**Product:** a six-rotor electric crop-spraying drone with two tanks and folding arms

**Who needs it and why**
- Contractors and mid-size farms spray wet, steep or small fields where a tractor cannot go.
- One operator flies, refills and changes batteries all day from a van at the field's edge.

**What it must do**
- Carry 16 litres of liquid, shared by the two tanks.
- Belong to the 1,900 mm class (longest distance from motor to motor).
- Hover fully loaded for 0.12 h (about 7 minutes) on 5 kW.
- Apply at least 4 L/min over a swath of 3 m.

**Handling**
- Folded, fit a load space of 1.6 × 1.4 × 0.8 m.
- Weigh no more than 30 kg dry, so that two people can carry it.
- Ask for no single lift over 10 kg when refilling.
- Let one person change tanks and battery without tools in under a minute.
- Stand safely, loaded, on a 15° slope.
- Allow a broken propeller blade to be changed in the field with hand tools.

**Must fit**
- 44.4 V packs, to suit the chargers that dealers hold.
- Standard 110° flat-fan spray tips.

**Environment**
- Farm chemicals, sun, dust and rough ground. It is hosed down daily: IP65.

**Business**
- 300 aircraft a year.
- Build cost of EUR 4,000 or less, with tooling spread over three years of sales.
- Processes and suppliers are open.

# The design

**Where eight litres a side can sit**

I start with weight. Sixteen kilograms of liquid on a dry budget of 23.5 kg gives 39.5 kg. My first sum over the pieces comes nearer to 27 kg dry, so I size for 43 kg: 43 × 9.81 / 6 = 70 N a rotor in hover. I want about twice that for gusts and climbing, so each rotor is rated for a peak of 150 N.

The obvious layout is a regular hexagon. At 1,900 mm its arms cross the centre at 30°, and 97 mm out, where a tank would begin, a 40 mm tube's edge is only 33 mm from the tank's middle line. The tank would have to be 66 mm wide there. The nose and tail rotors would also stand 950 mm out, for 2.7 m of open length.

So I leave the hexagon. Four long arms run at 25° to the tank axis, on lines that cross the centre line 57 mm fore and aft of the middle. Two short arms carry the nose and tail rotors 678 mm out. Each tank's well, 166 mm wide, drops between two arms, and its shoulder rests on a frame clamped round them. The open length falls to 2.17 m. The price is tip clearance: the closest shafts are 869 mm apart, the propellers measure 813 mm, and 56 mm remains.

The battery lies flat between the tanks, on top of the housing. The tanks block both sides, so it slides in from the rear on two rails and finds its socket by guide pins. A sprung catch rises behind it. The tanks lift straight out past leaf springs.

**An arm longer than the legs**

Folding the arms down is simple, but a corner rotor is 598 mm from its fold pin and the tubes are only 480 mm above the floor. The arms therefore fold sideways, on vertical pins beside the tubes.

At peak thrust a corner fold carries 150 N × 0.568 m = 85 N m. A latch 30 mm high would see 85 / 0.03 = 2.8 kN. I use a union nut instead: a ribbed nylon collar screws on the socket and pulls the arm's flange home all round. Over a mean radius of 21 mm the bending is 85,000 / (π × 21²) = 61 N/mm, or 41 MPa on a lip that bears 1.5 mm wide. Keeping the faces fully shut at peak would take about 2 × 85 / 0.021 = 8 kN of preload, more than a hand gives the collar, so they may gape slightly; that is to be tested, and if lip or thread wears, the flange, collar and socket must grow. A greased O-ring is to keep the collar from creeping loose; a shaking test must show it. Disc springs on the pin give friction to hold a free arm.

The tubes are bought carbon, 40 × 37 mm. The worst section is where antenna leads pass through two root tubes: 150 × 649 = 97 N m on 24,800 mm⁴ gives 79 MPa, at least doubled at the holes' edges; the maker has to show that his layup bears that. In aluminium the 4.45 m of tube would weigh 2.2 kg instead of 1.25. Sockets, plugs and motor saddles are cut from 6061 extrusions, so most of their outline comes free.

**Six rotors and one pack**

Each rotor is driven directly. Five kilowatts is 833 W a motor; at an estimated 2,800 rpm and 88 % efficiency that is about 2.5 N m at the shaft, against 3.4 rated. Thrust grows with speed squared, so 150 N needs about 4,100 rpm and 5.4 N m, against a peak of 6. The winding turns 100 rpm/V, or 4,440 rpm unloaded at 44.4 V. That is a thin margin, and a tired pack may not give full peak thrust. What it gives has to be measured; if that is too little, the motor needs a faster winding. The shaft runs in two sealed 6901 bearings, and thrust pulls the lower one against its shoulder.

The blades swing on bolts, since a rigid 813 mm propeller would not pack. They are moulded in glass-filled nylon: 3,600 a year pay for two moulds, and the cost aim rules out carbon blades.

Hover draws 5,000 / 44.4 = 113 A. All motors at peak draw an estimated 395 A; plug and battery manager bear 250 A continuously and 400 A for 30 s. The pack's 300 A fuse alone would let a shorted arm lead burn, so each arm has an 80 A fuse on the power board. It carries the peak of 395 / 6 = 66 A. A lead's 3.3 mm² of copper stands about 20,000 × 3.3² = 218,000 A²s; at 300 A the fuse opens within a second, after 90,000 at most. Two power leads and a signal lead run inside each arm through the hollow fold, with loose turns in the root tube that give way as the arm folds. The speed controller is potted in a finned case on the arm and plugs on to the motor, so either can be changed without the other; the controller's leads, though, run back into the body.

With the remote alone, one wrong touch could start the motors while hands are among the propellers. A latching button, sunk in a raised rim, therefore sits at the front left of the canopy. Pressed in, it opens a contact, and the flight controller sends no pulses to any of the six motors. Once released it leaves them off until the remote arms them. The flight controller reads it only while the motors are disarmed, so it can't stop them in flight. It doesn't cut the power: the battery comes out before a blade is changed.

**From tank to crop**

Eight 015 tips pass about 0.59 L/min each at 3 bar, together 4.7. One 5 L/min pump would only just cover that, so each tank gets its own pump and flow meter. If one pump stops, 8 kg stays on one side: 8 × 9.81 × 0.17 = 13 N m, which the four corner rotors balance with about 4 N each.

The pumps hang under a bent aluminium beam below the tanks. A self-closing valve under each tank opens as it enters an acetal sump, so lifting a tank out needs no hose work. The hoses run under the corner arms to stems below the rotors, whose nozzles stand about 1.74 m apart across the flight path.

The legs splay outward, and under them the skid tubes turn fore and aft until the feet reach 245 mm from the middle.

**What 300 a year allows**

Cost decides several pieces. The decks are laser-cut 2 mm aluminium; carbon plate would save about 0.3 kg but costs more. One frame moulding serves four places. The tanks are rotomoulded in HDPE with turned necks welded on. Five small plastic pieces needed once or twice per aircraft are printed in PA12. The canopy and belly pan are large ASA shells and need moulds of their own at only 300 a year, which is the hardest tooling to justify.

Assembly starts with the root sockets and power board between the decks, then the root tubes and avionics. The pump beam is fitted out on the bench and hung as one. Frames, legs and finished arms follow. The canopy closes only when every lead inside is plugged in; the battery's leads pass through it and are joined to their socket afterwards. The motor switch's lead comes up through its hole in the same way, and the switch is then bonded in from above. Tray, rails, tanks and battery come last.

**Against the brief**

- 16 litres: met as drawn, with little to spare: each tank holds just over 8 litres to the brim. The first mouldings have to be measured.
- 1,900 mm class: met, 1,900 mm between opposite corner motors.
- 44.4 V: met, 12 cells × 3.7 V. A lead from the dealers' chargers to the pack's own plug isn't in the model yet.
- 5 kW in hover: to be tested. The ideal power at 43 kg is about 3.1 kW, so propeller, motor and controller together must reach 63 %.
- 0.12 h: to be tested. 44.4 V × 16 Ah × 0.85 / 5,000 W = 0.12 h, with no reserve beyond the last 15 %.
- 4 L/min: met by the tips' rating, 4.7 at 3 bar. The 3 m swath is to be tested.
- Folded size: met, about 1.45 × 1.15 m and 0.69 m high. The arms must be folded in order, with the blades laid in.
- 30 kg dry: to be weighed. The estimate is about 27 kg, over my own budget of 23.5.
- 10 kg lift: met with water, 8 kg and about 1 kg of tank. Denser mixes have to be weighed.
- Change without tools: met, though a tail propeller that points forward must first be turned out of the battery's way. Under a minute: to be tested.
- 15° slope: met. With the centre of mass about 490 mm up, it tips at atan(245 / 490), about 27°.
- Blade change: met, one bolt and one nut.
- 110° tips: met.
- IP65: missed in part. The pumps, camera, radar and switch are rated IP67, which covers dipping but not jets; they must be ordered to IP65 too, like the flow meters, level sensors and antennas, which have no rating. The potted controllers are to be hosed on trial. The motors and their pods are open to water, so the windings are encapsulated, the bearings and motor plugs sealed and the lamps potted in clear silicone; how they stand dust and daily hosing is to be tested. The housing and the battery only shed spray and must not be hosed directly. Every joint, plug and opening of the housing and battery needs a seal, except for a vent in each that keeps water out: the housing's must let the barometer inside feel the outside air, and the battery's must still let a failing cell's gas escape. How the closed housing then cools has to be worked out.
- Farm chemicals, sun and rough ground: not shown. The EPDM cap gaskets and aluminium stems have to be soaked in the chemicals used, the nylon and HDPE ordered UV-stabilised, and the legs' landing loads worked out.
- EUR 4,000: not costed. That takes a priced parts list, with the tooling spread over 900 aircraft. Aluminium decks, the shared frame moulding, moulded blades, rotomoulded tanks and printed small pieces serve it.

Other weak spots remain. Nothing warns the pilot of a loose collar, and that need is missed. Each fold needs a switch that keeps the aircraft from arming until the collar is fully home. Where a sealed switch can sit by the collar, how small a gap it must tell and how its lead reaches the body have to be worked out. The arms have no connectors at the folds, so changing a whole arm means opening the body. There is no stop button on the aircraft; only the remote disarms it. Never pull the battery to stop it, since that slides out through the tail propeller's circle. What stops the rotors if the remote fails must be settled before release.

The collar switches and the seals and vents of housing and battery are not in the model that follows yet. Please don't fly it until it has the collar switches. The seals must follow before anyone takes a hose to it.

design.py (build123d, millimetres) builds the pieces and their assembly, and ends with product, the parts list, where each made piece names the folder of its shop programs. Its other words: bodies: what moves as one, the first standing still; joins: how the copies of a body hold; joints: a tree, each at 0 in the pose drawn; stops: copies that meet at the end of a range; followers: pushed along until they touch; springs: their two ends; cables: drawn only; order: each copy with the way it comes from, and how far; show: about six seconds of the product at work; limbs: a latch, tab or flap that bends as part of its piece; carries: the load of its use; yearly: how many are made in a year; spec: the ratings, loads, sizes and flows of such a product; drives: what moves each axis; tools: tool points with their payload; balances: it walks, flies, swims or balances. Part 1 of 5:

FILE: design.py
"""Six-rotor spraying drone with twin tanks and folding arms: 1900 mm diagonal, 16 litres, 44.4 V."""

import math
from functools import cache

from build123d import *

# x runs through the tanks and y to the nose. Heights in the body and on the arms count from the tubes' axes.

# Layout
AXIS_Z = 480  # tube axes over the floor
SWEEP, ROOT_Y = 25, 57  # a corner arm's angle to x, and where its line crosses the centre line
CORNER_REACH, CORNER_SPLIT, CORNER_ROOT = 925, 357, 24  # along a corner arm: rotor, fold, inner end
MID_REACH, MID_SPLIT, MID_ROOT = 678, 283, 128  # the same on the nose and tail arms
TUBE_D, TUBE_BORE = 40, 37
TUBE_SEAT, BOND = 40.1, 0.15  # bore for a tube; play of a bonded spigot
M3_CLEAR, M4_CLEAR, M5_CLEAR, M6_CLEAR = 3.4, 4.5, 5.5, 6.6
PIN_HOLE = 4.2  # in a tube, for the tip of an M4 screw
DRAFT, SLIGHT_DRAFT = 1, 0.7

# Fold: z runs outward along the arm from the split, y is up
FOLD_D, FOLD_CORE, SOCKET_BORE = 49, 30, 38  # ring and bore of the extrusion; the way for the leads
LUG_OUT, LUG_H, LUG_R = 34.5, 30, 4
EAR_OUT, EAR_H, EAR_R = 34.5, 15, 2
PIN_X, PIN_Z, PIN_D, SHOULDER_THREAD = -27, -30, 6, 9.5
SOCKET_L, SOCKET_FLOOR, SOCKET_CONE, LOCK_SCREW_Z = 72, -34, 8, -53
SHOULDER_Z, LUG_END = -22, -42
THREAD_D, THREAD_PITCH, THREAD_RELIEF_D, THREAD_RELIEF_Z = 48, 3, 44, (-19.5, -15)  # on the socket's nose
EAR_X, EAR_ZS = 29.5, (-58, -44)
SLIT_W, SLIT_SAW_D, SLIT_X, SLIT_END = 1.5, 50, 43, -50
SLOT_PLAY, SLOT_FLOOR, TONGUE_W, TONGUE_X, TONGUE_KINK = 0.2, -43.5, 17, -15.5, -20
FACET_Y, FACET_RIB, FACET_L, FACET_R, FACET_ZS = 22.5, 9, 17, 3.5, (-56, -36)  # pockets that leave a cross of ribs on the socket
KNUCKLE_R, KNUCKLE_ARC, HEEL_Z = 6.5, 155, -19
FLANGE_D, FLANGE_L, FLANGE_EDGE, PLUG_WAIST_D, PLUG_WAIST_Z = 44.6, 23, 0.6, 38, (5, 14)  # the collar's lip pulls on the flange
TUBE_FROM, SPIGOT_END, PLUG_SCREW_Z, PLUG_SCREW_HEAD, PLUG_SCREW_HOLE = 30, 76, 52, 5.5, 3.2
RING_BORE, RING_CORD, GROOVE_D, GROOVE_Z = 40, 2.5, 40.6, (17.5, 20.9)  # 12 % squeeze, greased
BUSH_D, BUSH_L, BUSH_FLANGE_D, BUSH_FLANGE = 8, 6, 12, 1
PIN_L, THRUST_D, THRUST_L = 35, 10, 8  # a sleeve slides in the lower cheek and presses on the tongue
DISC_D, DISC_BORE, DISC_T, DISC_CONE = 12.5, 6.2, 0.7, 0.08  # DIN 2093 A 12.5, as pressed from a cone of 0.3
COLLAR_D, COLLAR_WAIST, COLLAR_BROW, COLLAR_STEP, COLLAR_NOSE, COLLAR_FROM = 55.4, 54.6, 27, 50, 48, -17
COLLAR_BORE, COLLAR_LIP, COLLAR_ROOT, COLLAR_RELIEF_D, COLLAR_RELIEF_Z = 45, 40.4, 0.8, 48.4, (-1, 3.5)
COLLAR_MOUTH, COLLAR_LEAD = 46.4, 20  # diameter and angle of the lead-in for the O-ring
COLLAR_RIBS, COLLAR_RIB_D, COLLAR_RIB_W, COLLAR_RIB_END = 16, 59.6, 3.6, 24
COLLAR_TRAVEL = PLUG_SCREW_Z - PLUG_SCREW_HEAD / 2 - TUBE_FROM  # until it meets the screw that keeps it on
LEAD_IN = 0.5
COIL_R, LEAD_CLAMP_Z, LEAD_CLAMP_L, ARM_LEADS = 12, 62, 12, {"red": (4.5, -3), "black": (4.5, -9), "grey": (3, 4)}  # diameter and height of each lead

# Motor mount: x runs outward along the arm from the rotor's axis
MOUNT_L, MOUNT_R, MOUNT_HALF, MOUNT_GAP = 44, 23, 31, 0.5
SADDLE_TOP, SADDLE_HALF, SADDLE_FLANGE, SADDLE_SEAT, SADDLE_CBORE, SADDLE_VENT = 25, 21, 9, 20, 8.4, 20
DRAIN_D, DRAIN_Z = 3, 18.5
CAP_FLANGE, CAP_PAD_HALF, CAP_BOTTOM = -6.5, 11, -32.5
CLAMP_X, CLAMP_Y, BELLY_SCREW_XS = 14, 26, (4, 16)
STEM_X, STEM_LEAN, STEM_SEAT_Z, STEM_SEAT_D = -12, 12, -30.8, 16

# Pod shells: rows of height, side inset, nose inset, tail inset
POD_NOSE, POD_TAIL, POD_WALL = 63, -76, 2
POD_PLAN = [(POD_NOSE, 25, 12), (12, 45, 45), (-22, 45, 45), (POD_TAIL, 28, 5)]
POD_TOP_ROWS = [(0, 0, 0, 0), (8, 0.6, 2, 0.4), (16, 1.8, 7, 1), (SADDLE_TOP, 4, 17, 2)]
POD_BOTTOM = CAP_BOTTOM - POD_WALL
POD_BELLY_ROWS = [(0, 0, 0, 0), (-11, 1.2, 3.5, 1), (-22, 4.5, 11, 5), (POD_BOTTOM, 10, 23, 14)]
POD_PLAY, STEM_HOLE, KEY_HOLE = 0.2, 19, 8
CHIN_AT, CHIN_SLOPE = (42, 0, -21), 40  # the flat under the nose that carries the lamp
LAMP_WINDOW, LENS_SIZE, LENS_H, LENS_WALL = (7, 28), (16, 40), 6, 1.5
LAMP_BOARD, BOARD_T = (15, 34), 1.6

# Speed controller
ESC_FROM, ESC_TO, ESC_HALF, ESC_R = -203, -48, 22, 4
ESC_SKIRT, ESC_TOP, ESC_FIN_TOP, ESC_STEP_X = 12, 36, 40, -78
ESC_BLOCK, ESC_FINS, ESC_FIN_W, ESC_FIN_PITCH = 18, 9, 3, 9.5
ESC_ROOM, ESC_ROOM_HALF, ESC_ROOM_R, ESC_ROOF, ESC_LEDGE, ESC_LEDGE_W = (-198, -82), 20, 5.5, 34.3, 31.5, 1.5
ESC_PORCH = (ESC_STEP_X, -51)  # beyond the wall that holds the potting; it covers the motor's plug
STRAP_X, STRAP_Y, STRAP_EAR_R, STRAP_EAR_H = -143, 26.5, 4.5, 7
ESC_BOARD, ESC_BOARD_X, PHASE_X, PHASE_PITCH, FET_STEP = (115.4, 39.4), sum(ESC_ROOM) / 2, 24.5, 11.6, 10
HEAT_PAD, POTTING_Z, POTTING_SKIN = (32, 34, 0.5), 21, 3
CAN_D, CAN_Y, CAN_XS = 10.6, 13.5, [-10 - 12.8 * k for k in range(4)]  # the capacitors hang beside the tube
PHASE_LEAD_D, PHASE_LEAD_Z, POLE_PITCH, POLE_D, POLE_L = 3.5, 27.2, 6.5, 3.5, 7
MOTOR_PLUG, MOTOR_PLUG_PLAY, MOTOR_PLUG_TRAVEL = (12, 21, 8), 0.3, 10  # each half
WIRE_SLOT, WIRE_SLOT_X, EDGING_T, EDGING_LIP = (26, 16), -182, 0.8, 1.5  # in the arm tube
SIGNAL_LEAD_X, POWER_LEAD, LAMP_LEAD_X, LAMP_LEAD_D, LEAD_EYE = -190, (-181, 4), -174, 2, 2.8  # where the leads rise to the board
STRAP_W, STRAP_T, STRAP_FOOT = 12, 2.5, 4
HOSE_D, HOSE_Z, EYE_D, EYE_L, EYE_WEB = 8, -36, 13, 18, 3
CLIP_X, CLIP_W, CLIP_T, CLIP_BORE, EYE_BORE = -378, 6, 1.6, 40.2, 8.8

# Motor
MOTOR_D, MOTOR_TOP, MOTOR_PCD = 92, 65, 42
BASE_D, BASE_T, BASE_STEP_D, BASE_STEP_TOP, BASE_DRUM_D, BASE_TOP = 90, 2.5, 52, 33, 36, 54
BASE_BORE, BASE_SLOT_W, BASE_SLOT_X = 21.5, 14, -29
BEARING_BORE, BEARING_D, BEARING_W, BEARING_RING_D = 12, 24, 6, 15.8
BEARING_SEAT = 23.99  # K7 for a 6901 bearing
BEARING_ZS = (28, BASE_TOP - BEARING_W)
STATOR_D, STATOR_H, STATOR_Z, STATOR_SLOTS, STATOR_YOKE_D, WINDING_H = 83, 18, 35, 36, 58, 3
YOKE_BORE, YOKE_Z, YOKE_TOP, MAGNETS, MAGNET_BORE = 88.6, 30.5, 58, 42, 84
BELL_T, BELL_BORE, BELL_SPIGOT, BELL_EDGE = 2.5, 85, 3, 1.2
SHAFT_FOOT, SHAFT_TOP, SHAFT_FLANGE_D, SHAFT_FLANGE_T, SHAFT_COLLAR_D, SHAFT_BORE = 25.4, 69, 39, 5, 15.5, 6
BELL_SCREW = (5.5, 15.4)  # their heads flank the hub's foot and clock it
CIRCLIP_D, CIRCLIP_T, CIRCLIP_GROOVE, WAVE_H = 11.5, 1, 1.1, 0.8

# Propeller
HUB_PCD, HUB_FOOT, HUB_BAR_Z, HUB_TOP = 24, (30, 25, 4), 75.5, 89.5
HUB_BLOCK, HUB_BAR_W, HUB_PLATE_L, HUB_PLATE_T, HUB_PLATE_EYE = (31, 30), 22, 34, 2, 6
TAB_R, TAB_HALF, TAB_L, TAB_WEB, TAB_EYE, TAB_T, TAB_DRAFT, BLADE_LAND = 15, 15.5, 15, 5.6, 18, 8, 3, 0.9
BLADE_BUSH, TAB_HOLE = (6.03, 10, 9.6), 10.06  # bore, outside and length of the bronze bush, and the seat that it is bonded in
WASHER_D, WASHER_T, BLADE_WAVE, BLADE_WAVE_T = 20, 0.5, (10.2, 16), 0.2
HUB_FORK_Z = HUB_TOP - 2 * WASHER_T - WAVE_H - TAB_T
PIVOT_X, BLADE_Z = 31, HUB_FORK_Z + WASHER_T + TAB_T / 2
# from the pivot: station, leading edge, trailing edge, pitch angle, thickness
BLADE_ROWS = [(TAB_L, 15.3, -15.3, 0, TAB_WEB), (32, 16, -21, 9, 5.6), (55, 20, -35, 19, 5.6), (82, 24, -44, 21, 5.4), (130, 25, -40, 16, 5),
              (180, 24, -35, 13, 4.5), (230, 22, -30, 11, 4), (280, 19.5, -25, 9.5, 3.4), (330, 17, -20, 8, 2.8), (364, 15, -17, 7.5, 2.3), (375.5, 10, -14, 7.5, 1.8)]
AIRFOIL = [(0, 0), (0.08, 0.55), (0.3, 1), (0.55, 0.86), (0.8, 0.45), (1, 0)]  # share of the chord, share of the thickness

# Nozzle stem: z = 0 at its seat
STUD_D, STUD_PLAY, STUD_L, STUD_SCREW_Z = 12, 0.05, 9, 4.8  # a plain spigot; a cross screw holds it and turns the hose tail to the arm
HEAD_NECK, HEAD_D, HEAD_L, HEAD_WAIST, HEAD_WAY, HEAD_SOCKET = (15.8, 9), 22, 74, 19, 6, 18
PORT_Z, PORT_ANGLE, PORT_SEAT, PORT_SEAT_D, PORT_D, PORT_THREAD = -48, 45, 10, 13, 6, 7.5  # the seat has room for the hose tail's 8 mm socket
STEM_D, STEM_WALL, STEM_L = 16, 1.5, 124
NOZZLE_SPLAY, NOZZLE_ARM = 32, 34

# Centre body
DECK_GAP, DECK_T = 25, 2
DECK_PLAN = [(88, 152, 10), (42, 194, 8)]
DECK_OPENING, DECK_VENT, DECK_VENT_AT, DRIVER_HOLE = (104, 72), 26, (0, 100), 6
ROOT_L, ROOT_D, ROOT_CORE, ROOT_HALF, ROOT_FLANGE, ROOT_SCREW_X, ROOT_SCREW_ZS = 60, 44, 39.4, 27.5, 5, 22.5, (8, 52)
POST_X, POST_Y, POST_UP, POST_DOWN = 74, 138, 30, 20
SPACER_BORE, SPACER_D, SPACER_HOLE = 4.2, 6, 6.4  # metal spacers take the screws' load through the shells
PDB_SIZE, PDB_T, PDB_HOLES, PDB_POST = (116, 60), 2, (52, 24), 10
PLUG_XS, PLUG_Y, PLUG_SIZE, PLUG_H, PLUG_PITCH, PLUG_PIN = (-18, 0, 18), 14, (11, 21), 26, 10.9, 4.8  # XT90 plugs
TERMINAL_X, TERMINAL_W, TERMINAL_H, TERMINAL_ROWS, TERMINAL_PITCH, TERMINAL_PIN = 45, 16, 12, 6, 2.54, 1.6  # 36-pin M8 terminals
PLUG_SPOTS = [(PLUG_XS[2], 1), (PLUG_XS[0], 1), (PLUG_XS[0], -1), (PLUG_XS[2], -1), (PLUG_XS[1], 1), (PLUG_XS[1], -1)]  # x, and fore or aft
OUTLETS, OUTLET_H = [(38, 22), (-38, -22), (38, -22)], 11  # fused sockets for the pumps and the power module
FUSE_SIZE, FUSE_SPOTS = (11, 9, 8), [(x, y) for x in (30.25, -30.25) for y in (10, 0, -10)]  # one for each arm, between plugs and terminals
AVIONICS_SIZE, AVIONICS_Y, AVIONICS_T, PAD_SIZE, PAD_T = (132, 108), -98, 1.5, 14, 4
HUB_AT, CONTROLLER_AT, SUPPLY_AT, RADIO_Y = (-22, -130), (0, -76), (44, -126), 100
HUB_SIZE, CONTROLLER_SIZE, SUPPLY_SIZE, RADIO_SIZE = (76, 30, 14), (72, 48, 16), (32, 50, 14), (56, 52, 20)
JACK_SIZE, JACK_PITCH, JACKS = (6, 5, 3), (7.5, 7), (9, 2)  # keyed sockets on the flight controller's front

# Orange housing: rows of height, side inset, end inset
HOUSING_PLAN, HOUSING_WALL = [(94, 166, 14), (68, 205, 14)], 2.5
BELT_H, BELT_W, BELT_LIP, BELT_EYE_D = 5, 4.3, 3, 48
CANOPY_TOP = DECK_GAP + DECK_T + POST_UP + HOUSING_WALL
PAN_BOTTOM = -(DECK_GAP + DECK_T + POST_DOWN + HOUSING_WALL)
CANOPY_ROWS = [(BELT_H, 0, 0), (33, 0.8, 0.8), (CANOPY_TOP, 7, 20)]
PAN_ROWS = [(-BELT_H, 0, 0), (-29, 0.8, 3), (PAN_BOTTOM, 8, 20)]
LEAD_HOLES, LEAD_Y, GROMMET_D, GROMMET_BORE = (-16, 16), 163, 12, 8
MAIN_LEAD_D, DATA_LEAD_D, DATA_GROMMET_D = 8.5, 3, 6  # these leads stretch their grommets
CAMERA_Y, CAMERA_SCREW_X = 160, 24
SWITCH_AT, SWITCH_D, SWITCH_DEPTH = (-50, 168), 12, 14  # holds the motors off

# Tank frame
FRAME_H, FRAME_WALL, FRAME_IN = 27, 2.5, 95
RAIL_Y, RAIL_W, RAIL_R, RAIL_FROM, RAIL_KNEE, CROSS_X, CROSS_W = 102, 24, 6, 108, 270, 250, 24
HANDLE_X, HANDLE_D, RAIL_END_H, RAIL_END = 304, 21, 12.5, 317
SLEEVE_D, SLEEVE_END, SLEEVE_GRIP, CLAMP_GAP, CLAMP_GAP_END = 46, 214, 39.96, 0.3, 225
LEG_R, LEG_BOLT_R, LEG_BOLT_N = 176, 24, 27.5
CUP_D, CUP_BORE, CUP_FLOOR = 14.4, 9.8, 3.5
TIE_X, TIE_CUP, TIE_BOSS, TIE_PILOT, TIE_DEPTH = 285, 8, 8, 2.9, 14
GUIDE_XS, GUIDE_Y, GUIDE_T, GUIDE_PLAY, GUIDE_LAND = (105, 178), 45, 2.4, 1.2, 15  # tapered ribs that centre the tank

# Legs: z runs up the leg from the frame's underside
LEG_SPLAY, LEG_TOP, LEG_TOP_R, LEG_WALL = 21, (50, 37), 13, 2.8
LEG_SEAT_Z, LEG_END_Z, LEG_SEAT_D, LEG_END_D, LEG_BOLT_Z = -205, -255, 26.6, 25, -232
LEG_FLANGE, LEG_FLANGE_T = (62, 70), 4.5
SKID_D, SKID_WALL, SKID_R, SKID_PLAY = 20, 1.5, 45, 0.2
SKID_KNEE_Z, SKID_REACH = -300, 365  # under each leg the hoop turns fore or aft
FOOT_D, FOOT_BORE, FOOT_L, FOOT_Y = 30, 19.4, 70, 210

# Tanks
TANK_IN, TANK_OUT, TANK_HALF, TANK_TOP, TANK_R, TANK_EDGE, TANK_WALL = 96, 264, 114, 138, 22, 12, 3
WELL_OUT, WELL_HALF, WELL_R, WELL_Z, WELL_FLOOR, WELL_TAPER, WELL_HAUNCH = 234, 83, 28, -152, -186, 30, 3
HUMP_X, HUMP_FOOT, HUMP_TOP, HUMP_CROWN, HUMP_R = 182, (144, 146), 172, (116, 104), 26
FILL_AT, FILL_LEAN, NECK_FOOT_D, NECK_SEAT, NECK_FLANGE_D = (228, 0, 187), 25, 95, -26, 84
NECK_D, NECK_PITCH, NECK_END, NECK_BORE, NECK_PILOT = 70, 3, -4.2, 59, 65
OUTLET_X, SPOUT_D, SPOUT_PITCH, SPOUT_END, SPOUT_BORE, SPOUT_PILOT, SPOUT_FLANGE_D = 165, 50, 2, -208, 34, 40, 58
WELD_FLANGE, WELD_PLAY, GASKET_T = 3, 0.1, 2  # of the spin-welded neck and spout
LEDGE_X, LEDGE_Y, LEDGE_DROP, LEDGE_R = 224, 81, 12, 9
DENTS, DENT_R = [(150, 0, 183), (142, 73, 160), (176, 73, 160)], 15  # centres of the finger dents
LID_D, LID_H, LID_WALL, LID_RIBS, LID_VENT = 102, 22, 2.5, 18, 8
# A leaf spring behind each rail snaps into a groove of the tank
DETENT_X, DETENT_W, DETENT_T, DETENT_R, DETENT_Y, DETENT_FOOT = 201, 22, 0.8, 3.2, 86.6, 106
DETENT_FREE, DETENT_SWING = 4, 5  # degrees: bent further than it sits, and the room that it has to spring back
DETENT_NOSE, DETENT_NECK, DETENT_LEAD, DETENT_TIP = (85, 8), 40, 30, 8  # the nose's centre, the angles under and over it, the tip's length
DETENT_SCREW_XS, DETENT_BOSS, DETENT_BOSS_H, DETENT_PILOT, DETENT_HOLE = (DETENT_X - 6, DETENT_X + 6), 6.4, 10, 2.5, 3.2
NOTCH_DEPTH, NOTCH_FLANK, NOTCH_FLOOR, NOTCH_FROM = 3, 30, 3.5, 182

# Pump beam
BEAM_TOP, BEAM_L, BEAM_HALF, BEAM_H, BEAM_T = -222, 400, 43, 28, 2
HANGER_X, HANGER_D, HANGER_TAP = 72, 14, 14
PUMP_X, PUMP_SIZE, PUMP_FEET, PUMP_PORT_X, PORT_H, GLAND_H = 70, (123, 76, 52), (44, 30), -42, -262, 9
SUMP_D, SUMP_END, SUMP_BORE, SUMP_DEPTH, SUMP_SCREW_X, SUMP_PORT = 40, -272, 20, 44, 22.5, 12
SUMP_FLANGE, SUMP_FUNNEL, SUMP_THROAT = (56, 16), 34, (22, 9)
VALVE_D, VALVE_SLEEVE, VALVE_RING_Z, VALVE_GROOVE, VALVE_TIP = 19.8, 26, -246, (16.8, 2.8), (14, -255)
DELIVERY_Y, METER_X, TEE_X, SENSOR_AT, SENSOR_GAP, CLINCH_HOLE = -56, 76, 126, (190, 32), 5, 4.2

# Battery
PACK_HALF, PACK_BOTTOM, PACK_TOP, PACK_WALL, PACK_EDGE = 90, 66, 138, 1.8, 6
PACK_REAR, CASE_FROM, CASE_TO, PACK_FRONT = -158, -120, 128, 143
PACK_GROOVE, PACK_GROOVE_DEPTH, PACK_LINE_XS, PACK_LINE = (70, 74), 2.5, (-74, 0, 74), (3, 0.6)
CAP_LINE_XS, CAP_LINE, PANEL_RIM = (*PACK_LINE_XS, -52, 52), (3, 0.9), (2.4, 1.5)
PACK_NOSE, GROOVE_FLARE = (3, 6), (2.5, 12)  # depth and length of the lead-ins on the plug cap
MEMBRANE = (90, 19, 0.3)  # behind the panel's slots
PORT_X, PORT_ZS, PORT_BOSS, PORT_TAP = 82, (80, 130.5), 8, 14
CAP_WALL, CAP_FACE, CAP_SEAT, CAP_BOSS, CAP_CBORE = 2.5, 3.2, 4, 12.4, 7.8
GRIP_END, GRIP_Z, GRIP_HALF, GRIP_T, GRIP_EDGE, GRIP_SCREW, GRIP_BOSS = -198, (91, 112), 86, 15, 2, (78.5, 106.5), 12
TOE_END, TOE_HALVES, TOE_TOP = -196, (62, 38), 79
PANEL_SIZE, PANEL_Z, PANEL_T, PANEL_SCREW_X, PANEL_SCREW_Z, PANEL_SLOTS = (112, 30), 118, 1.5, 51, 9, 11
CELLS, CELLS_Y, CELL_PAD, MANAGER_SIZE = (150, 205, 62), 4, 2, (110, 52, 16)
HOLDER_WALL, HOLDER_PLAY, HOLDER_GRIP, HOLDER_POST, HOLDER_WINDOW = 2.4, 0.3, 12, (14, 15), (66, 14, 44)  # a cup on each end of the cells
PACK_LEAD_X, BUSBAR_T, BUSBAR_BEND = 83, 3, 11  # insulated busbars run beside the cells
POWER_Z, POWER_SIZE, POWER_SCREW_X, SOCKET_FLOAT = 100, (56, 20), 35, 1
POWER_PIN, GUIDE_PIN, DATA_BLADE = (13, 8, 11), (23, 5, 18), (8, 8, 7)  # x, diameter and length; width, height and length
TRAY_T, TRAY_HALF, TRAY_REAR, TRAY_TONGUE, TRAY_WALL_HALF, TRAY_WALL_TOP = 2, 93.5, -184, -228, 46, 118
TRACK_HALF, TRACK_IN, TRACK_PLAY, RAIL_SINK_D = 151, 66, 0.4, 9.4
TRACK_RAMP, LIP_END, LIP_TAPER, WALL_FLARE = 35, 100, 14, (124, 2.6)  # lead-ins at both ends of a rail
CATCH_HALF, CATCH_Y, CATCH_STEM, CATCH_TRAVEL, CATCH_T, CATCH_PLAY, CATCH_EDGE = 17, -212, (16, 13), 6, 4, 0.4, 0.8
CATCH_POST_FRONT, CATCH_POST_BOTTOM, CATCH_FLOOR, CATCH_SCREWS = -187, 27, (36, 39), (10, -191.5)
SPRING_D, SPRING_WIRE, SPRING_L, SPRING_FREE = 7.5, 0.7, 18, 25

# Antennas
MAST_R, MAST_D, MAST_WALL, MAST_Z, MAST_TOP, ANTENNA_TOP, WHIP_END = 276, 20, 1.5, 26, 127, 172, -88
MAST_CLAMP_D, MAST_CLAMP_L, MAST_SPIGOT_L, MAST_EAR_Y, COAX_HOLE = 48, 16, 22, 28.5, 6


def sin(degrees):
    return math.sin(math.radians(degrees))


def cos(degrees):
    return math.cos(math.radians(degrees))


def tan(degrees):
    return math.tan(math.radians(degrees))


def outline(corners, plane=Plane.XY):
    """A closed outline through corners (u, v) or (u, v, radius)."""
    with BuildSketch(plane) as sketch:
        Polygon(*[c[:2] for c in corners], align=None)
        for u, v, *radius in corners:
            if radius and radius[0]:
                fillet(sketch.vertices().sort_by_distance((u, v, 0))[0], radius[0])
    return sketch.sketch


def both_sides(half):
    """The corners of one half and their mirror images in u."""
    return half + [(-u, v, *r) for u, v, *r in reversed(half)]


def pad(length, width, radius, z=0, x=0):
    """A rounded rectangle that lies flat at height z."""
    with BuildSketch(Plane.XY.offset(z)) as sketch:
        with Locations((x, 0)):
            RectangleRounded(length, width, radius)
    return sketch.sketch


def disc(diameter, plane):
    with BuildSketch(plane) as sketch:
        Circle(diameter / 2)
    return sketch.sketch


def turned(profile):
    """The half section of a round piece, from (diameter, z) corners."""
    return outline([(d / 2, z, *r) for d, z, *r in profile], Plane.XZ)


def bore(diameter, start, way, depth, mode=Mode.SUBTRACT):
    """A round hole, or with Mode.ADD a round boss, in the piece that is being built."""
    extrude(disc(diameter, Plane(start, z_dir=way)), depth, dir=way, mode=mode)


def drilled(diameter, start, way, depth):
    """A blind hole that ends in the drill's point."""
    section = turned([(0, 0), (diameter, 0), (diameter, depth), (0, depth + diameter / 2 / tan(59))])
    revolve(Plane(start, z_dir=way) * section, Axis(start, way), mode=Mode.SUBTRACT)


def block(x0, x1, y0, y1, z0, z1, mode=Mode.ADD):
    """A square feature between limits, in the piece that is being built."""
    extrude(outline([(x0, y0), (x1, y0), (x1, y1), (x0, y1)], Plane.XY.offset(z0)), z1 - z0, dir=(0, 0, 1), mode=mode)


def peg(diameter, start, way, length, lean=-1):
    """A round boss or cored hole with draft; it narrows from its start, or with lean 1 it widens."""
    with BuildPart() as body:
        extrude(disc(diameter, Plane(start, z_dir=way)), length, dir=way, taper=-lean * SLIGHT_DRAFT)
    return body.part


def four(u, v):
    return [(u, v), (-u, v), (-u, -v), (u, -v)]


def square_on(circle):
    return four(circle / 2 * cos(45), circle / 2 * sin(45))


def inside(rows, wall):
    """Rows (height, insets...) of a shell's skin, moved in by a wall; they then reach 1 past the rim."""
    if not wall:
        return rows
    way, moved = math.copysign(1, rows[-1][0]), []
    for k, row in enumerate(rows):
        a, b = rows[max(k - 1, 0)], rows[min(k + 1, len(rows) - 1)]
        rise = -way * (1 if k == 0 else wall if k == len(rows) - 1 else 0)
        slopes = [(q - p) / (b[0] - a[0]) for p, q in zip(a[1:], b[1:])]
        moved.append((row[0] + rise, *(inset + s * rise + wall * math.hypot(1, s) for inset, s in zip(row[1:], slopes))))
    return moved


UP, DOWN, OUT, FORE, AFT = (0, 0, 1), (0, 0, -1), (1, 0, 0), (0, 1, 0), (0, -1, 0)
FLIP, ALONG, HALF_TURN = Rot(180, 0, 0), Plane.YZ.location, Rot(0, 0, 180)

# Each arm's line in the body: x runs outward along it
ARMS = ["front right", "front left", "rear left", "rear right", "nose", "tail"]
CORNER_LINES = [Pos(0, y * ROOT_Y) * Rot(0, 0, a) for y, a in ((1, SWEEP), (1, 180 - SWEEP), (-1, 180 + SWEEP), (-1, -SWEEP))]
MID_LINES = [Rot(0, 0, 90), Rot(0, 0, -90)]
ARM_LINES = CORNER_LINES + MID_LINES
ROOTS = [line * Pos(r, 0) * ALONG for line, r in zip(ARM_LINES, [CORNER_ROOT] * 4 + [MID_ROOT] * 2)]
ROOT_SCREWS = [(root * Pos(x, 0, z)).position for root in ROOTS for x in (-ROOT_SCREW_X, ROOT_SCREW_X) for z in ROOT_SCREW_ZS]
ROOT_PINS = [(root * Pos(0, 0, ROOT_L / 2)).position for root in ROOTS]
STEM_SEAT = Pos(STEM_X, 0, STEM_SEAT_Z) * Rot(0, -STEM_LEAN, 0)
STUD_SCREW = (STEM_SEAT * Pos(0, 0, STUD_SCREW_Z)).position
CHIN = Pos(CHIN_AT) * Rot(0, 180 - CHIN_SLOPE, 0)  # z points out of the pod
STEM_PORT = Pos(0, 0, PORT_Z) * Rot(0, -PORT_ANGLE, 0) * Pos(0, 0, PORT_SEAT)
FILLER = Pos(FILL_AT) * Rot(0, FILL_LEAN, 0)
LEG_PLACE = Pos(LEG_R, 0, -FRAME_H) * Rot(0, -LEG_SPLAY, 0)


# ---------------------------------------------------------------- folds

def fold_section():
    """The extrusion that both halves of a fold are cut from: a ring with a pin lug and clamp ears."""
    with BuildSketch() as section:
        Circle(FOLD_D / 2)
        add(outline([(0, LUG_H / 2), (-LUG_OUT, LUG_H / 2, LUG_R), (-LUG_OUT, -LUG_H / 2, LUG_R), (0, -LUG_H / 2)]))
        add(outline([(0, -EAR_H / 2), (EAR_OUT, -EAR_H / 2, EAR_R), (EAR_OUT, EAR_H / 2, EAR_R), (0, EAR_H / 2)]))
        fillet([v for v in section.vertices() if abs(math.hypot(v.X, v.Y) - FOLD_D / 2) < 0.01 and abs(v.Y) > 1], 1)
        Circle(FOLD_CORE / 2, mode=Mode.SUBTRACT)
    return section.sketch


FOLD_SWING = 2 * (LUG_OUT + LUG_R)
SOCKET_NOSE = [(THREAD_D - THREAD_PITCH, 0), (THREAD_D, -THREAD_PITCH / 2), (THREAD_D, SHOULDER_Z), (FOLD_SWING, SHOULDER_Z)]
SOCKET_TAIL = [(FOLD_D - 2, -SOCKET_L), (FOLD_SWING, SOCKET_CONE - SOCKET_L)]
SOCKET_INSIDE = [(TUBE_SEAT + 2 * LEAD_IN, -SOCKET_L), (TUBE_SEAT, LEAD_IN - SOCKET_L), (TUBE_SEAT, SOCKET_FLOOR), (SOCKET_BORE, SOCKET_FLOOR), (SOCKET_BORE, 0)]


LUG_BACK = [(-FOLD_SWING / 2, LUG_END + 6), (-FOLD_D / 2 - 0.5, LUG_END - 8, 5.5), (-FOLD_D / 2 - 0.5, -SOCKET_L - 6)]  # where the lug is cut back
KNUCKLE_HALF = TONGUE_W / 2 + BUSH_FLANGE
SLOT_YS = (-KNUCKLE_HALF - SLOT_PLAY, KNUCKLE_HALF)


def groove(diameter, ends):
    """Turns a groove into the piece that is being built, down to a diameter."""
    revolve(turned([(diameter, ends[0]), (FOLD_SWING, ends[0]), (FOLD_SWING, ends[1]), (diameter, ends[1])]), Axis.Z, mode=Mode.SUBTRACT)


def lug_relief():
    return outline(LUG_BACK + [(-FOLD_SWING / 2, -SOCKET_L - 6)], Plane.XZ)


def facets():
    with BuildSketch(Plane.XZ.offset(-FACET_Y)) as floors:
        with Locations(*[(side * (FACET_RIB + FACET_L) / 2, z) for side in (-1, 1) for z in FACET_ZS]):
            RectangleRounded(FACET_L, FACET_L, FACET_R)
    return floors.sketch


def make_hinge_socket():
    with BuildPart() as socket:
        extrude(fold_section(), -SOCKET_L)
        revolve(turned(SOCKET_NOSE + SOCKET_TAIL[::-1] + SOCKET_INSIDE), Axis.Z, mode=Mode.INTERSECT)
        groove(THREAD_RELIEF_D, THREAD_RELIEF_Z)
        block(-FOLD_SWING, 0, *SLOT_YS, SLOT_FLOOR, 0, Mode.SUBTRACT)  # for the tongue
        extrude(facets(), FOLD_D / 2, dir=FORE, mode=Mode.SUBTRACT)
        extrude(lug_relief(), LUG_H, both=True, mode=Mode.SUBTRACT)
        with BuildSketch(Plane.XZ):
            with Locations((SLIT_X, SLIT_END - SOCKET_L / 2)):
                SlotCenterToCenter(SOCKET_L, SLIT_SAW_D, rotation=90)
        extrude(amount=SLIT_W / 2, both=True, mode=Mode.SUBTRACT)  # clamp slit
        bore(PIN_D, (PIN_X, 0, PIN_Z), FORE, LUG_H / 2)
        bore(THRUST_D, (PIN_X, 0, PIN_Z), AFT, LUG_H / 2)
        bore(4, (0, 0, LOCK_SCREW_Z), FORE, FOLD_D)  # a set screw reaches into the tube and keeps the pin upright
        for z in EAR_ZS:
            bore(4, (EAR_X, 0, z), AFT, EAR_H)
            bore(M4_CLEAR, (EAR_X, 0, z), FORE, EAR_H)
    return socket.part


SPIGOT_D = TUBE_BORE - BOND
PLUG_OUTSIDE = [(SPIGOT_D - 2, SPIGOT_END), (SPIGOT_D, SPIGOT_END - 1), (SPIGOT_D, TUBE_FROM), (TUBE_D, TUBE_FROM), (TUBE_D, FLANGE_L),
                (FLANGE_D - 2 * FLANGE_EDGE, FLANGE_L), (FLANGE_D, FLANGE_L - FLANGE_EDGE), (FLANGE_D, HEEL_Z), (FOLD_SWING, HEEL_Z)]
PLUG_START = PIN_Z - KNUCKLE_R


def tongue_plan():
    """The tongue seen from above: a neck, and the knuckle round the pin."""
    with BuildSketch(Plane.XZ) as plan:
        with BuildLine():
            neck = Polyline((PIN_X - KNUCKLE_R, PIN_Z), (PIN_X - KNUCKLE_R, 0), (TONGUE_X, 0), (TONGUE_X, TONGUE_KINK))
            knuckle = CenterArc((PIN_X, PIN_Z), KNUCKLE_R, 180, KNUCKLE_ARC)
            Line(knuckle @ 1, (TONGUE_X, TONGUE_KINK))
        make_face()
    return plan.sketch


def make_hinge_plug():
    with BuildPart() as plug:
        extrude(tongue_plan(), TONGUE_W / 2, both=True)
        bore(FLANGE_D, (0, 0, 0), UP, SPIGOT_END, Mode.ADD)
        revolve(turned(PLUG_OUTSIDE + [(FOLD_SWING, PLUG_START - 1), (0, PLUG_START - 1), (0, SPIGOT_END)]), Axis.Z, mode=Mode.INTERSECT)
        bore(FOLD_CORE, (0, 0, 0), UP, SPIGOT_END)
        groove(PLUG_WAIST_D, PLUG_WAIST_Z)
        groove(GROOVE_D, GROOVE_Z)  # for the O-ring that keeps the collar from creeping loose
        bore(BUSH_D, (PIN_X, TONGUE_W / 2, PIN_Z), AFT, TONGUE_W)
        bore(3, (0, 0, PLUG_SCREW_Z), AFT, TUBE_D / 2)
    return plug.part


COLLAR_CONE = [(COLLAR_MOUTH, COLLAR_RELIEF_Z[1]), (COLLAR_BORE, COLLAR_RELIEF_Z[1] + (COLLAR_MOUTH - COLLAR_BORE) / 2 / tan(COLLAR_LEAD))]
COLLAR_THREAD = [(THREAD_D, COLLAR_FROM), (THREAD_D, COLLAR_RELIEF_Z[0]), *[(COLLAR_RELIEF_D, z) for z in COLLAR_RELIEF_Z], *COLLAR_CONE]
COLLAR_SEAT = [(COLLAR_BORE, FLANGE_L, COLLAR_ROOT), (COLLAR_LIP, FLANGE_L), (COLLAR_LIP, TUBE_FROM)]


def make_collar(inside=(*COLLAR_THREAD, *COLLAR_SEAT)):
    """A union nut: it screws on the socket, and its lip pulls the plug's face against the socket's."""
    with BuildPart() as collar:
        outside = [(COLLAR_D, COLLAR_FROM), (COLLAR_WAIST, COLLAR_BROW, 2), (COLLAR_STEP, COLLAR_BROW), (COLLAR_NOSE, TUBE_FROM)]
        revolve(turned([(0, COLLAR_FROM), *outside, (0, TUBE_FROM)]), Axis.Z)
        rib = loft([pad(8, COLLAR_RIB_W, 1, COLLAR_FROM, COLLAR_RIB_D / 2 - 4), pad(8, COLLAR_RIB_W - 0.9, 1, COLLAR_RIB_END, COLLAR_RIB_D / 2 - 4.6)], mode=Mode.PRIVATE)
        with PolarLocations(0, COLLAR_RIBS):
            add(rib)
        revolve(turned([(0, COLLAR_FROM), *inside, (0, TUBE_FROM)]), Axis.Z, mode=Mode.SUBTRACT)
    return collar.part


def make_hinge_bush():
    """z = 0 is the back of its flange."""
    with BuildPart() as bush:
        revolve(turned([(PIN_D, BUSH_FLANGE - BUSH_L), (BUSH_D, BUSH_FLANGE - BUSH_L), (BUSH_D, 0), (BUSH_FLANGE_D, 0), (BUSH_FLANGE_D, BUSH_FLANGE), (PIN_D, BUSH_FLANGE)]), Axis.Z)
    return bush.part


DISC_STACK = 4 * DISC_T + 2 * DISC_CONE


def make_hinge_spring():
    """Two nested pairs of disc springs, rim to rim. The pin's nut sets them to 1320 N, and the fold then holds about 3 N m at any angle."""
    with BuildPart() as stack:
        middle = DISC_STACK / 2
        revolve(turned([(DISC_BORE, 0), (DISC_D, DISC_CONE), (DISC_D, DISC_STACK - DISC_CONE), (DISC_BORE, DISC_STACK),
                        (DISC_BORE, middle + DISC_CONE), (DISC_D - DISC_T, middle), (DISC_BORE, middle - DISC_CONE)]), Axis.Z)
    return stack.part


def make_lead_clamp():
    """A split rubber bush in the plug's bore: it grips the leads beyond the fold and keeps spray out of the arm."""
    with BuildPart() as clamp:
        bore(FOLD_CORE + 0.8, (0, 0, LEAD_CLAMP_Z), UP, LEAD_CLAMP_L, Mode.ADD)
        for diameter, y in ARM_LEADS.values():
            bore(diameter, (0, y, LEAD_CLAMP_Z), UP, LEAD_CLAMP_L)
    return clamp.part


def make_root_tube(length, mast=False):
    """Roll-wrapped carbon tube, from the inner end of its root socket."""
    with BuildPart() as tube:
        bore(TUBE_D, (0, 0, 0), UP, length, Mode.ADD)
        bore(TUBE_BORE, (0, 0, 0), UP, length)
        for z in (ROOT_L / 2, length + LOCK_SCREW_Z - SOCKET_FLOOR):
            bore(PIN_HOLE, (0, 0, z), FORE, TUBE_D)
        if mast:
            bore(COAX_HOLE + 2, (0, -TUBE_D, MAST_R - CORNER_ROOT), FORE, 2 * TUBE_D)
    return tube.part


def make_arm_tube(reach):
    """Roll-wrapped carbon tube; z = 0 is the fold's split and z = reach the rotor."""
    with BuildPart() as tube:
        bore(TUBE_D, (0, 0, TUBE_FROM), UP, reach + MOUNT_L / 2 - TUBE_FROM, Mode.ADD)
        bore(TUBE_BORE, (0, 0, 0), UP, reach + MOUNT_L)
        bore(PLUG_SCREW_HOLE, (0, 0, PLUG_SCREW_Z), AFT, TUBE_D)
        for x in BELLY_SCREW_XS:
            bore(PIN_HOLE, (0, 0, reach + x), AFT, TUBE_D)
        with BuildSketch(Plane.XZ):
            with Locations((0, reach + WIRE_SLOT_X)):
                SlotOverall(*WIRE_SLOT, rotation=90)
        extrude(amount=-TUBE_D, mode=Mode.SUBTRACT)
    return tube.part


def make_slot_grommet():
    """Lines the wire slot, so that no lead touches carbon; z runs along the tube from the slot's middle."""
    def slot(grow):
        with BuildSketch(Plane.XZ) as plan:
            SlotOverall(*(size + 2 * grow for size in WIRE_SLOT), rotation=90)
        return plan.sketch

    def wall(grow):
        return turned([(d, z) for z, ds in ((-TUBE_D, (TUBE_BORE - grow, TUBE_D + grow)), (TUBE_D, (TUBE_D + grow, TUBE_BORE - grow))) for d in ds])

    with BuildPart() as edge:
        revolve(wall(0), Axis.Z)
        extrude(slot(0), TUBE_D, dir=FORE, mode=Mode.SUBTRACT)
    with BuildPart() as edging:
        extrude(slot(EDGING_LIP), TUBE_D, dir=FORE)
        revolve(wall(2 * EDGING_T), Axis.Z, mode=Mode.INTERSECT)
        extrude(slot(-EDGING_T), TUBE_D, dir=FORE, mode=Mode.SUBTRACT)
        add(edge.part, mode=Mode.SUBTRACT)
    return edging.part


# ---------------------------------------------------------------- motor pods

def saddle_section():
    with BuildSketch(Plane.YZ) as section:
        add(outline(both_sides([(MOUNT_HALF, MOUNT_GAP, 0.5), (MOUNT_HALF, SADDLE_FLANGE, 1), (SADDLE_HALF, SADDLE_FLANGE + 3, 1), (SADDLE_HALF, SADDLE_TOP, 1)])))
        Circle(TUBE_D / 2, mode=Mode.SUBTRACT)
    return section.sketch


def make_motor_saddle():
    with BuildPart() as saddle:
        extrude(saddle_section(), MOUNT_L / 2, both=True)
        bore(SADDLE_VENT, (0, 0, 0), UP, SADDLE_TOP)
        bore(DRAIN_D, (0, 0, DRAIN_Z), FORE, SADDLE_HALF)  # lets out the water that comes down the hollow shaft
        for x, y in square_on(MOTOR_PCD):
            bore(M4_CLEAR, (x, y, 0), UP, SADDLE_TOP)
            bore(SADDLE_CBORE, (x, y, 0), UP, SADDLE_SEAT)
        for x, y in four(CLAMP_X, CLAMP_Y):
            bore(4, (x, y, 0), UP, SADDLE_TOP)
    return saddle.part


def saddle_cap_section():
    with BuildSketch(Plane.YZ) as section:
        Circle(MOUNT_R)
        Rectangle(2 * MOUNT_HALF, -2 * CAP_FLANGE)
        add(outline(both_sides([(CAP_PAD_HALF, CAP_BOTTOM, 1), (CAP_PAD_HALF, 0)])))
        Circle(TUBE_D / 2, mode=Mode.SUBTRACT)
        with Locations((0, -MOUNT_GAP)):
            Rectangle(4 * MOUNT_HALF, 2 * MOUNT_HALF, align=(Align.CENTER, Align.MIN), mode=Mode.SUBTRACT)
    return section.sketch


def make_saddle_cap():
    with BuildPart() as cap:
        extrude(saddle_cap_section(), MOUNT_L / 2, both=True)
        for x, y in four(CLAMP_X, CLAMP_Y):
            bore(M4_CLEAR, (x, y, 0), DOWN, -CAP_FLANGE)
        for x in BELLY_SCREW_XS:
            bore(4, (x, 0, 0), DOWN, -CAP_BOTTOM)
        seat = Plane(STEM_SEAT)
        bore(STEM_SEAT_D, seat.origin, -seat.z_dir, STUD_L)
        bore(STUD_D, seat.origin, seat.z_dir, 2 * STUD_L)
        bore(M4_CLEAR, STUD_SCREW, FORE, CAP_PAD_HALF)
    return cap.part


def pod_body(rows, wall=0):
    """The pod above or below its parting: the skin, or with a wall the room inside."""
    sections = []
    for z, side, nose, tail in inside(rows, wall):
        half = [(x - nose if x == POD_NOSE else x + tail if x == POD_TAIL else x, y - side, r) for x, y, r in POD_PLAN]
        sections.append(outline(half + [(x, -y, r) for x, y, r in reversed(half)], Plane.XY.offset(z)))
    with BuildPart() as body:
        loft(sections)
        if rows is POD_BELLY_ROWS:
            split(bisect_by=Plane(CHIN).offset(-wall), keep=Keep.BOTTOM)
    return body.part


def make_pod_top():
    with BuildPart() as top:
        add(pod_body(POD_TOP_ROWS))
        add(pod_body(POD_TOP_ROWS, POD_WALL), mode=Mode.SUBTRACT)
        bore(TUBE_D + 2 * POD_PLAY, (POD_TAIL - 1, 0, 0), OUT, 20)
        extrude(pad(MOUNT_L + 2 * POD_PLAY, 2 * (SADDLE_HALF + POD_PLAY), 0.4, SADDLE_TOP), -2 * POD_WALL, mode=Mode.SUBTRACT)  # window for the saddle
    return top.part


def make_pod_belly():
    with BuildPart() as belly:
        add(pod_body(POD_BELLY_ROWS))
        add(pod_body(POD_BELLY_ROWS, POD_WALL), mode=Mode.SUBTRACT)
        bore(TUBE_D + 2 * POD_PLAY, (POD_TAIL - 1, 0, 0), OUT, 20)
        bore(STEM_HOLE, (STEM_X + 0.6, 0, POD_BOTTOM), UP, 2 * POD_WALL)
        bore(KEY_HOLE, STUD_SCREW, FORE, MOTOR_D)  # reaches the stem's cross screw
        for x in BELLY_SCREW_XS:
            bore(M4_CLEAR, (x, 0, POD_BOTTOM), UP, 2 * POD_WALL)
        extrude(pad(*LAMP_WINDOW, 2, POD_BOTTOM, CHIN_AT[0] - 0.6), -POD_BOTTOM, mode=Mode.SUBTRACT)
    return belly.part


def lens_body(wall=0):
    with BuildPart() as body:
        length, width = (size - 2 * wall for size in LENS_SIZE)
        extrude(pad(length, width, 5 - wall), LENS_H - wall, taper=10)
        fillet(body.edges().group_by(Axis.Z)[-1], 2.2 - wall)
    return body.part


def make_lens():
    with BuildPart() as lens:
        add(lens_body())
        add(lens_body(LENS_WALL), mode=Mode.SUBTRACT)
    return lens.part


def make_lamp_board():
    with BuildPart() as board:
        extrude(pad(*LAMP_BOARD, 2), BOARD_T)
    return board.part


def esc_plan(ears):
    with BuildSketch() as plan:
        add(pad(ESC_TO - ESC_FROM, 2 * ESC_HALF, ESC_R, 0, (ESC_FROM + ESC_TO) / 2))
        if ears:
            with Locations((STRAP_X, 0)):
                SlotCenterToCenter(2 * STRAP_Y, 2 * STRAP_EAR_R, rotation=90)
            fillet([v for v in plan.vertices() if abs(abs(v.Y) - ESC_HALF) < 0.01 and abs(v.X - STRAP_X) < 2 * STRAP_EAR_R], 3.5)
    return plan.sketch


def esc_room(inset=0, ends=ESC_ROOM, z=0):
    return pad(ends[1] - ends[0], 2 * (ESC_ROOM_HALF - inset), ESC_ROOM_R, z, sum(ends) / 2)


PORCH_ROOF, PORCH_HALF = SADDLE_TOP + MOTOR_PLUG[2] + MOTOR_PLUG_PLAY, MOTOR_PLUG[1] / 2 + MOTOR_PLUG_PLAY
POLE_YS = (-POLE_PITCH, 0, POLE_PITCH)
ESC_GAPS = [ESC_FROM + ESC_BLOCK + k * ESC_FIN_PITCH for k in range(ESC_FINS)]  # where each gap before a fin begins
ESC_FIN_END = ESC_GAPS[-1] + ESC_FIN_PITCH


def make_controller_case():
    with BuildPart() as case:
        extrude(Pos(0, 0, ESC_SKIRT) * esc_plan(False), ESC_FIN_TOP - ESC_SKIRT)
        extrude(Pos(0, 0, ESC_SKIRT) * esc_plan(True), STRAP_EAR_H)
        for x in ESC_GAPS:
            block(x, x + ESC_FIN_PITCH - ESC_FIN_W, -ESC_HALF, ESC_HALF, ESC_TOP, ESC_FIN_TOP, Mode.SUBTRACT)
        block(ESC_FIN_END, ESC_TO, -ESC_HALF, ESC_HALF, ESC_TOP, ESC_FIN_TOP, Mode.SUBTRACT)
        block(ESC_STEP_X, ESC_TO, -ESC_HALF, ESC_HALF, ESC_SKIRT, SADDLE_TOP, Mode.SUBTRACT)  # lies on the pod
        extrude(esc_room(), ESC_LEDGE, mode=Mode.SUBTRACT)
        extrude(esc_room(ESC_LEDGE_W), ESC_ROOF, mode=Mode.SUBTRACT)
        extrude(esc_room(0, ESC_PORCH), PORCH_ROOF, mode=Mode.SUBTRACT)
        block(ESC_PORCH[1] - 1, ESC_TO, -PORCH_HALF, PORCH_HALF, SADDLE_TOP, PORCH_ROOF, Mode.SUBTRACT)  # slides over the motor's plug
        for y in POLE_YS:
            bore(PHASE_LEAD_D, (ESC_ROOM[1], y, PHASE_LEAD_Z), OUT, ESC_STEP_X - ESC_ROOM[1])  # each phase lead fills its hole
        bore(TUBE_D, (ESC_FROM, 0, 0), OUT, ESC_STEP_X - ESC_FROM)
        for y in (-STRAP_Y, STRAP_Y):
            bore(3, (STRAP_X, y, ESC_SKIRT), UP, STRAP_EAR_H)
    return case.part


def make_controller_board():
    with BuildPart() as board:
        with BuildSketch():
            RectangleRounded(*ESC_BOARD, ESC_ROOM_R)
            with Locations(*[(POWER_LEAD[0] - ESC_BOARD_X, side * POWER_LEAD[1]) for side in (-1, 1)], *[(PHASE_X, n * PHASE_PITCH) for n in (-1, 0, 1)]):
                Circle(LEAD_EYE / 2, mode=Mode.SUBTRACT)
        extrude(amount=BOARD_T)
    return board.part

def make_potting():
    """Poured into the upturned case, up to 1 under the seats for the tube."""
    with BuildPart() as compound:
        # It fills the case from the roof on; only its top layer is drawn
        extrude(esc_room(z=POTTING_Z), POTTING_SKIN)
        with BuildSketch(Plane.XY.offset(POTTING_Z)):
            with Locations(*[(ESC_BOARD_X + x, side * CAN_Y) for x in CAN_XS for side in (-1, 1)]):
                Circle(CAN_D / 2)
            for diameter, at in ((ARM_LEADS["red"][0], POWER_LEAD), (ARM_LEADS["black"][0], (POWER_LEAD[0], -POWER_LEAD[1])),
                                 (ARM_LEADS["grey"][0], (SIGNAL_LEAD_X, 0)), (LAMP_LEAD_D, (LAMP_LEAD_X, 0))):
                with Locations(at):
                    Circle(diameter / 2)
        extrude(amount=POTTING_SKIN, mode=Mode.SUBTRACT)
    return compound.part


def make_motor_connector(socket):
    """One half of a three-pole pair, keyed by a bevel; x = 0 is the face where the halves meet, z = 0 the pod's top."""
    length, width, height = MOTOR_PLUG
    low = MOTOR_PLUG_PLAY if socket else 0
    with BuildPart() as half:
        section = [(-width / 2, low), (width / 2, low), (width / 2, low + height - 2), (width / 2 - 2, low + height), (-width / 2, low + height)]
        extrude(outline(section, Plane.YZ.offset(-length if socket else 0)), length, dir=OUT)
        for y in POLE_YS:
            if socket:
                bore(POLE_D + 0.1, (-POLE_L - 1, y, height / 2), OUT, POLE_L + 1)
            else:
                bore(POLE_D, (-POLE_L, y, height / 2), OUT, POLE_L, Mode.ADD)
        if not socket:
            chamfer(half.edges().group_by(Axis.X)[0], 1)
    return half.part


def hose_eye(tube_wall, band):
    """The eye that carries a hose under a tube, on its web; z runs along the arm."""
    with BuildPart() as eye:
        extrude(disc(EYE_D, Plane((0, HOSE_Z, 0))), EYE_L, taper=SLIGHT_DRAFT)
        extrude(outline(both_sides([(EYE_WEB / 2, HOSE_Z), (EYE_WEB / 2, -TUBE_D / 2 - tube_wall / 3)])), band - 0.5, taper=SLIGHT_DRAFT)
        extrude(disc(EYE_BORE, Plane((0, HOSE_Z, 0))), EYE_L, taper=SLIGHT_DRAFT, mode=Mode.SUBTRACT)
    return eye.part


def make_controller_strap(holes=True):
    with BuildPart() as strap:
        top, r, tip = ESC_SKIRT - MOUNT_GAP, TUBE_D / 2, STRAP_Y + STRAP_EAR_R
        half = [(tip, top), (tip, top - STRAP_FOOT), (r + STRAP_T, top - STRAP_FOOT, 0.8), (r + STRAP_T, 0)]
        with BuildSketch():
            add(outline(both_sides(half[::-1])))
            Circle(r + STRAP_T)
            with Locations((0, top)):
                Rectangle(2 * tip, tip, align=(Align.CENTER, Align.MIN), mode=Mode.SUBTRACT)
            with Locations((0, r)):
                SlotCenterToCenter(TUBE_D, TUBE_D, rotation=90, mode=Mode.SUBTRACT)
        extrude(amount=STRAP_W, taper=SLIGHT_DRAFT)
        add(hose_eye(STRAP_T, STRAP_W))
        for x in (-STRAP_Y, STRAP_Y) if holes else ():
            bore(M3_CLEAR, (x, ESC_SKIRT, STRAP_W / 2), AFT, 2 * STRAP_FOOT)
    return strap.part


def make_hose_clip():
    with BuildPart() as clip:
        extrude(disc(TUBE_SEAT + 2 * CLIP_T, Plane.XY), CLIP_W, taper=SLIGHT_DRAFT)
        add(hose_eye(CLIP_T, CLIP_W))
        extrude(disc(CLIP_BORE, Plane.XY), CLIP_W, taper=SLIGHT_DRAFT, mode=Mode.SUBTRACT)
    return clip.part


# ---------------------------------------------------------------- motors and propellers

BASE_OUTSIDE = [(BASE_DRUM_D - 1.1, BASE_TOP), (BASE_DRUM_D - 0.1, BASE_TOP - LEAD_IN), (BASE_DRUM_D - 0.1, BASE_STEP_TOP), (BASE_STEP_D, BASE_STEP_TOP),
                (BASE_STEP_D, SADDLE_TOP + BASE_T), (BASE_D, SADDLE_TOP + BASE_T), (BASE_D, SADDLE_TOP)]
BASE_INSIDE = [(BEARING_D + 2 * LEAD_IN, SADDLE_TOP), (BEARING_SEAT, SADDLE_TOP + LEAD_IN), (BEARING_SEAT, BEARING_ZS[0] + BEARING_W), (BASE_BORE, BEARING_ZS[0] + BEARING_W),
               (BASE_BORE, BEARING_ZS[1]), (BEARING_SEAT, BEARING_ZS[1]), (BEARING_SEAT, BASE_TOP - LEAD_IN), (BEARING_D + 2 * LEAD_IN, BASE_TOP)]


def make_motor_base():
    with BuildPart() as base:
        revolve(turned(BASE_OUTSIDE + BASE_INSIDE), Axis.Z)  # seats for two 6901 bearings
        for x, y in square_on(MOTOR_PCD):
            bore(4, (x, y, SADDLE_TOP), UP, BASE_STEP_TOP - SADDLE_TOP)
        with BuildSketch(Plane.XY.offset(SADDLE_TOP)):
            with Locations((BASE_SLOT_X - BASE_D / 4, 0)):
                RectangleRounded(BASE_D / 2, BASE_SLOT_W, 3.5)
        extrude(amount=BASE_T, mode=Mode.SUBTRACT)  # way for the phase leads
    return base.part


def make_stator():
    with BuildPart() as stator:
        with BuildSketch(Plane.XY.offset(STATOR_Z)):
            Circle(STATOR_D / 2)
            with PolarLocations(STATOR_D / 2, STATOR_SLOTS):
                Rectangle(4, 1.8, mode=Mode.SUBTRACT)
            Circle(STATOR_YOKE_D / 2, mode=Mode.SUBTRACT)
        extrude(amount=STATOR_H)
        low, high, coil = STATOR_Z - WINDING_H, STATOR_Z + STATOR_H + WINDING_H, STATOR_D - 5
        revolve(turned([(STATOR_YOKE_D + 4, low), (coil, low), (coil, high), (STATOR_YOKE_D + 4, high)]), Axis.Z)  # windings
        web = STATOR_Z + STATOR_H / 2
        revolve(turned([(BASE_DRUM_D, BASE_STEP_TOP), (BASE_DRUM_D + 4, BASE_STEP_TOP), (BASE_DRUM_D + 4, web - 1.5), (STATOR_YOKE_D + 1, web - 1.5), (STATOR_YOKE_D + 1, web + 1.5),
                        (BASE_DRUM_D + 4, web + 1.5), (BASE_DRUM_D + 4, BASE_TOP - 1), (BASE_DRUM_D, BASE_TOP - 1)]), Axis.Z)  # carrier
        block(-coil / 2 + 1, BASE_SLOT_X - 4, 1 - BASE_SLOT_W / 2, BASE_SLOT_W / 2 - 1, SADDLE_TOP + 0.5, low + 1)  # lead terminals
    return stator.part


def make_magnet_ring():
    with BuildPart() as ring:
        revolve(turned([(YOKE_BORE, YOKE_Z), (MOTOR_D, YOKE_Z), (MOTOR_D, YOKE_TOP), (YOKE_BORE, YOKE_TOP)]), Axis.Z)
        with BuildSketch(Plane.XY.offset(STATOR_Z)):
            with PolarLocations(MAGNET_BORE / 2, MAGNETS):
                Rectangle(3, 5, align=(Align.MIN, Align.CENTER))  # magnets
        extrude(amount=STATOR_H)
    return ring.part


BELL_ROOF = MOTOR_TOP - BELL_T
BELL_OUTSIDE = [(YOKE_BORE - 1.1, YOKE_TOP - BELL_SPIGOT), (YOKE_BORE - 0.1, YOKE_TOP - BELL_SPIGOT + LEAD_IN), (YOKE_BORE - 0.1, YOKE_TOP), (MOTOR_D, YOKE_TOP),
                (MOTOR_D, MOTOR_TOP - BELL_EDGE), (MOTOR_D - 2 * BELL_EDGE, MOTOR_TOP)]
BELL_INSIDE = [(BEARING_BORE, MOTOR_TOP), (BEARING_BORE, BELL_ROOF), (BELL_BORE, BELL_ROOF), (BELL_BORE, YOKE_TOP - BELL_SPIGOT)]


def make_motor_cap():
    with BuildPart() as cap:
        revolve(turned(BELL_OUTSIDE + BELL_INSIDE), Axis.Z)
        for x, y in square_on(HUB_PCD):
            bore(M4_CLEAR, (x, y, BELL_ROOF), UP, BELL_T)
        for x, y in four(*BELL_SCREW):
            bore(M3_CLEAR, (x, y, BELL_ROOF), UP, BELL_T)
    return cap.part


SHAFT_FLANGE_Z, PILOT_D = BELL_ROOF - SHAFT_FLANGE_T, BEARING_BORE - 0.04
SHAFT_LOWER = [(BEARING_BORE - 1, SHAFT_FOOT), (BEARING_BORE, SHAFT_FOOT + LEAD_IN), (BEARING_BORE, BASE_TOP + WAVE_H), (SHAFT_COLLAR_D, BASE_TOP + WAVE_H),
               (SHAFT_COLLAR_D, SHAFT_FLANGE_Z), (SHAFT_FLANGE_D, SHAFT_FLANGE_Z), (SHAFT_FLANGE_D, BELL_ROOF)]
SHAFT_UPPER = [(PILOT_D, BELL_ROOF), (PILOT_D, SHAFT_TOP - LEAD_IN), (PILOT_D - 1, SHAFT_TOP)]
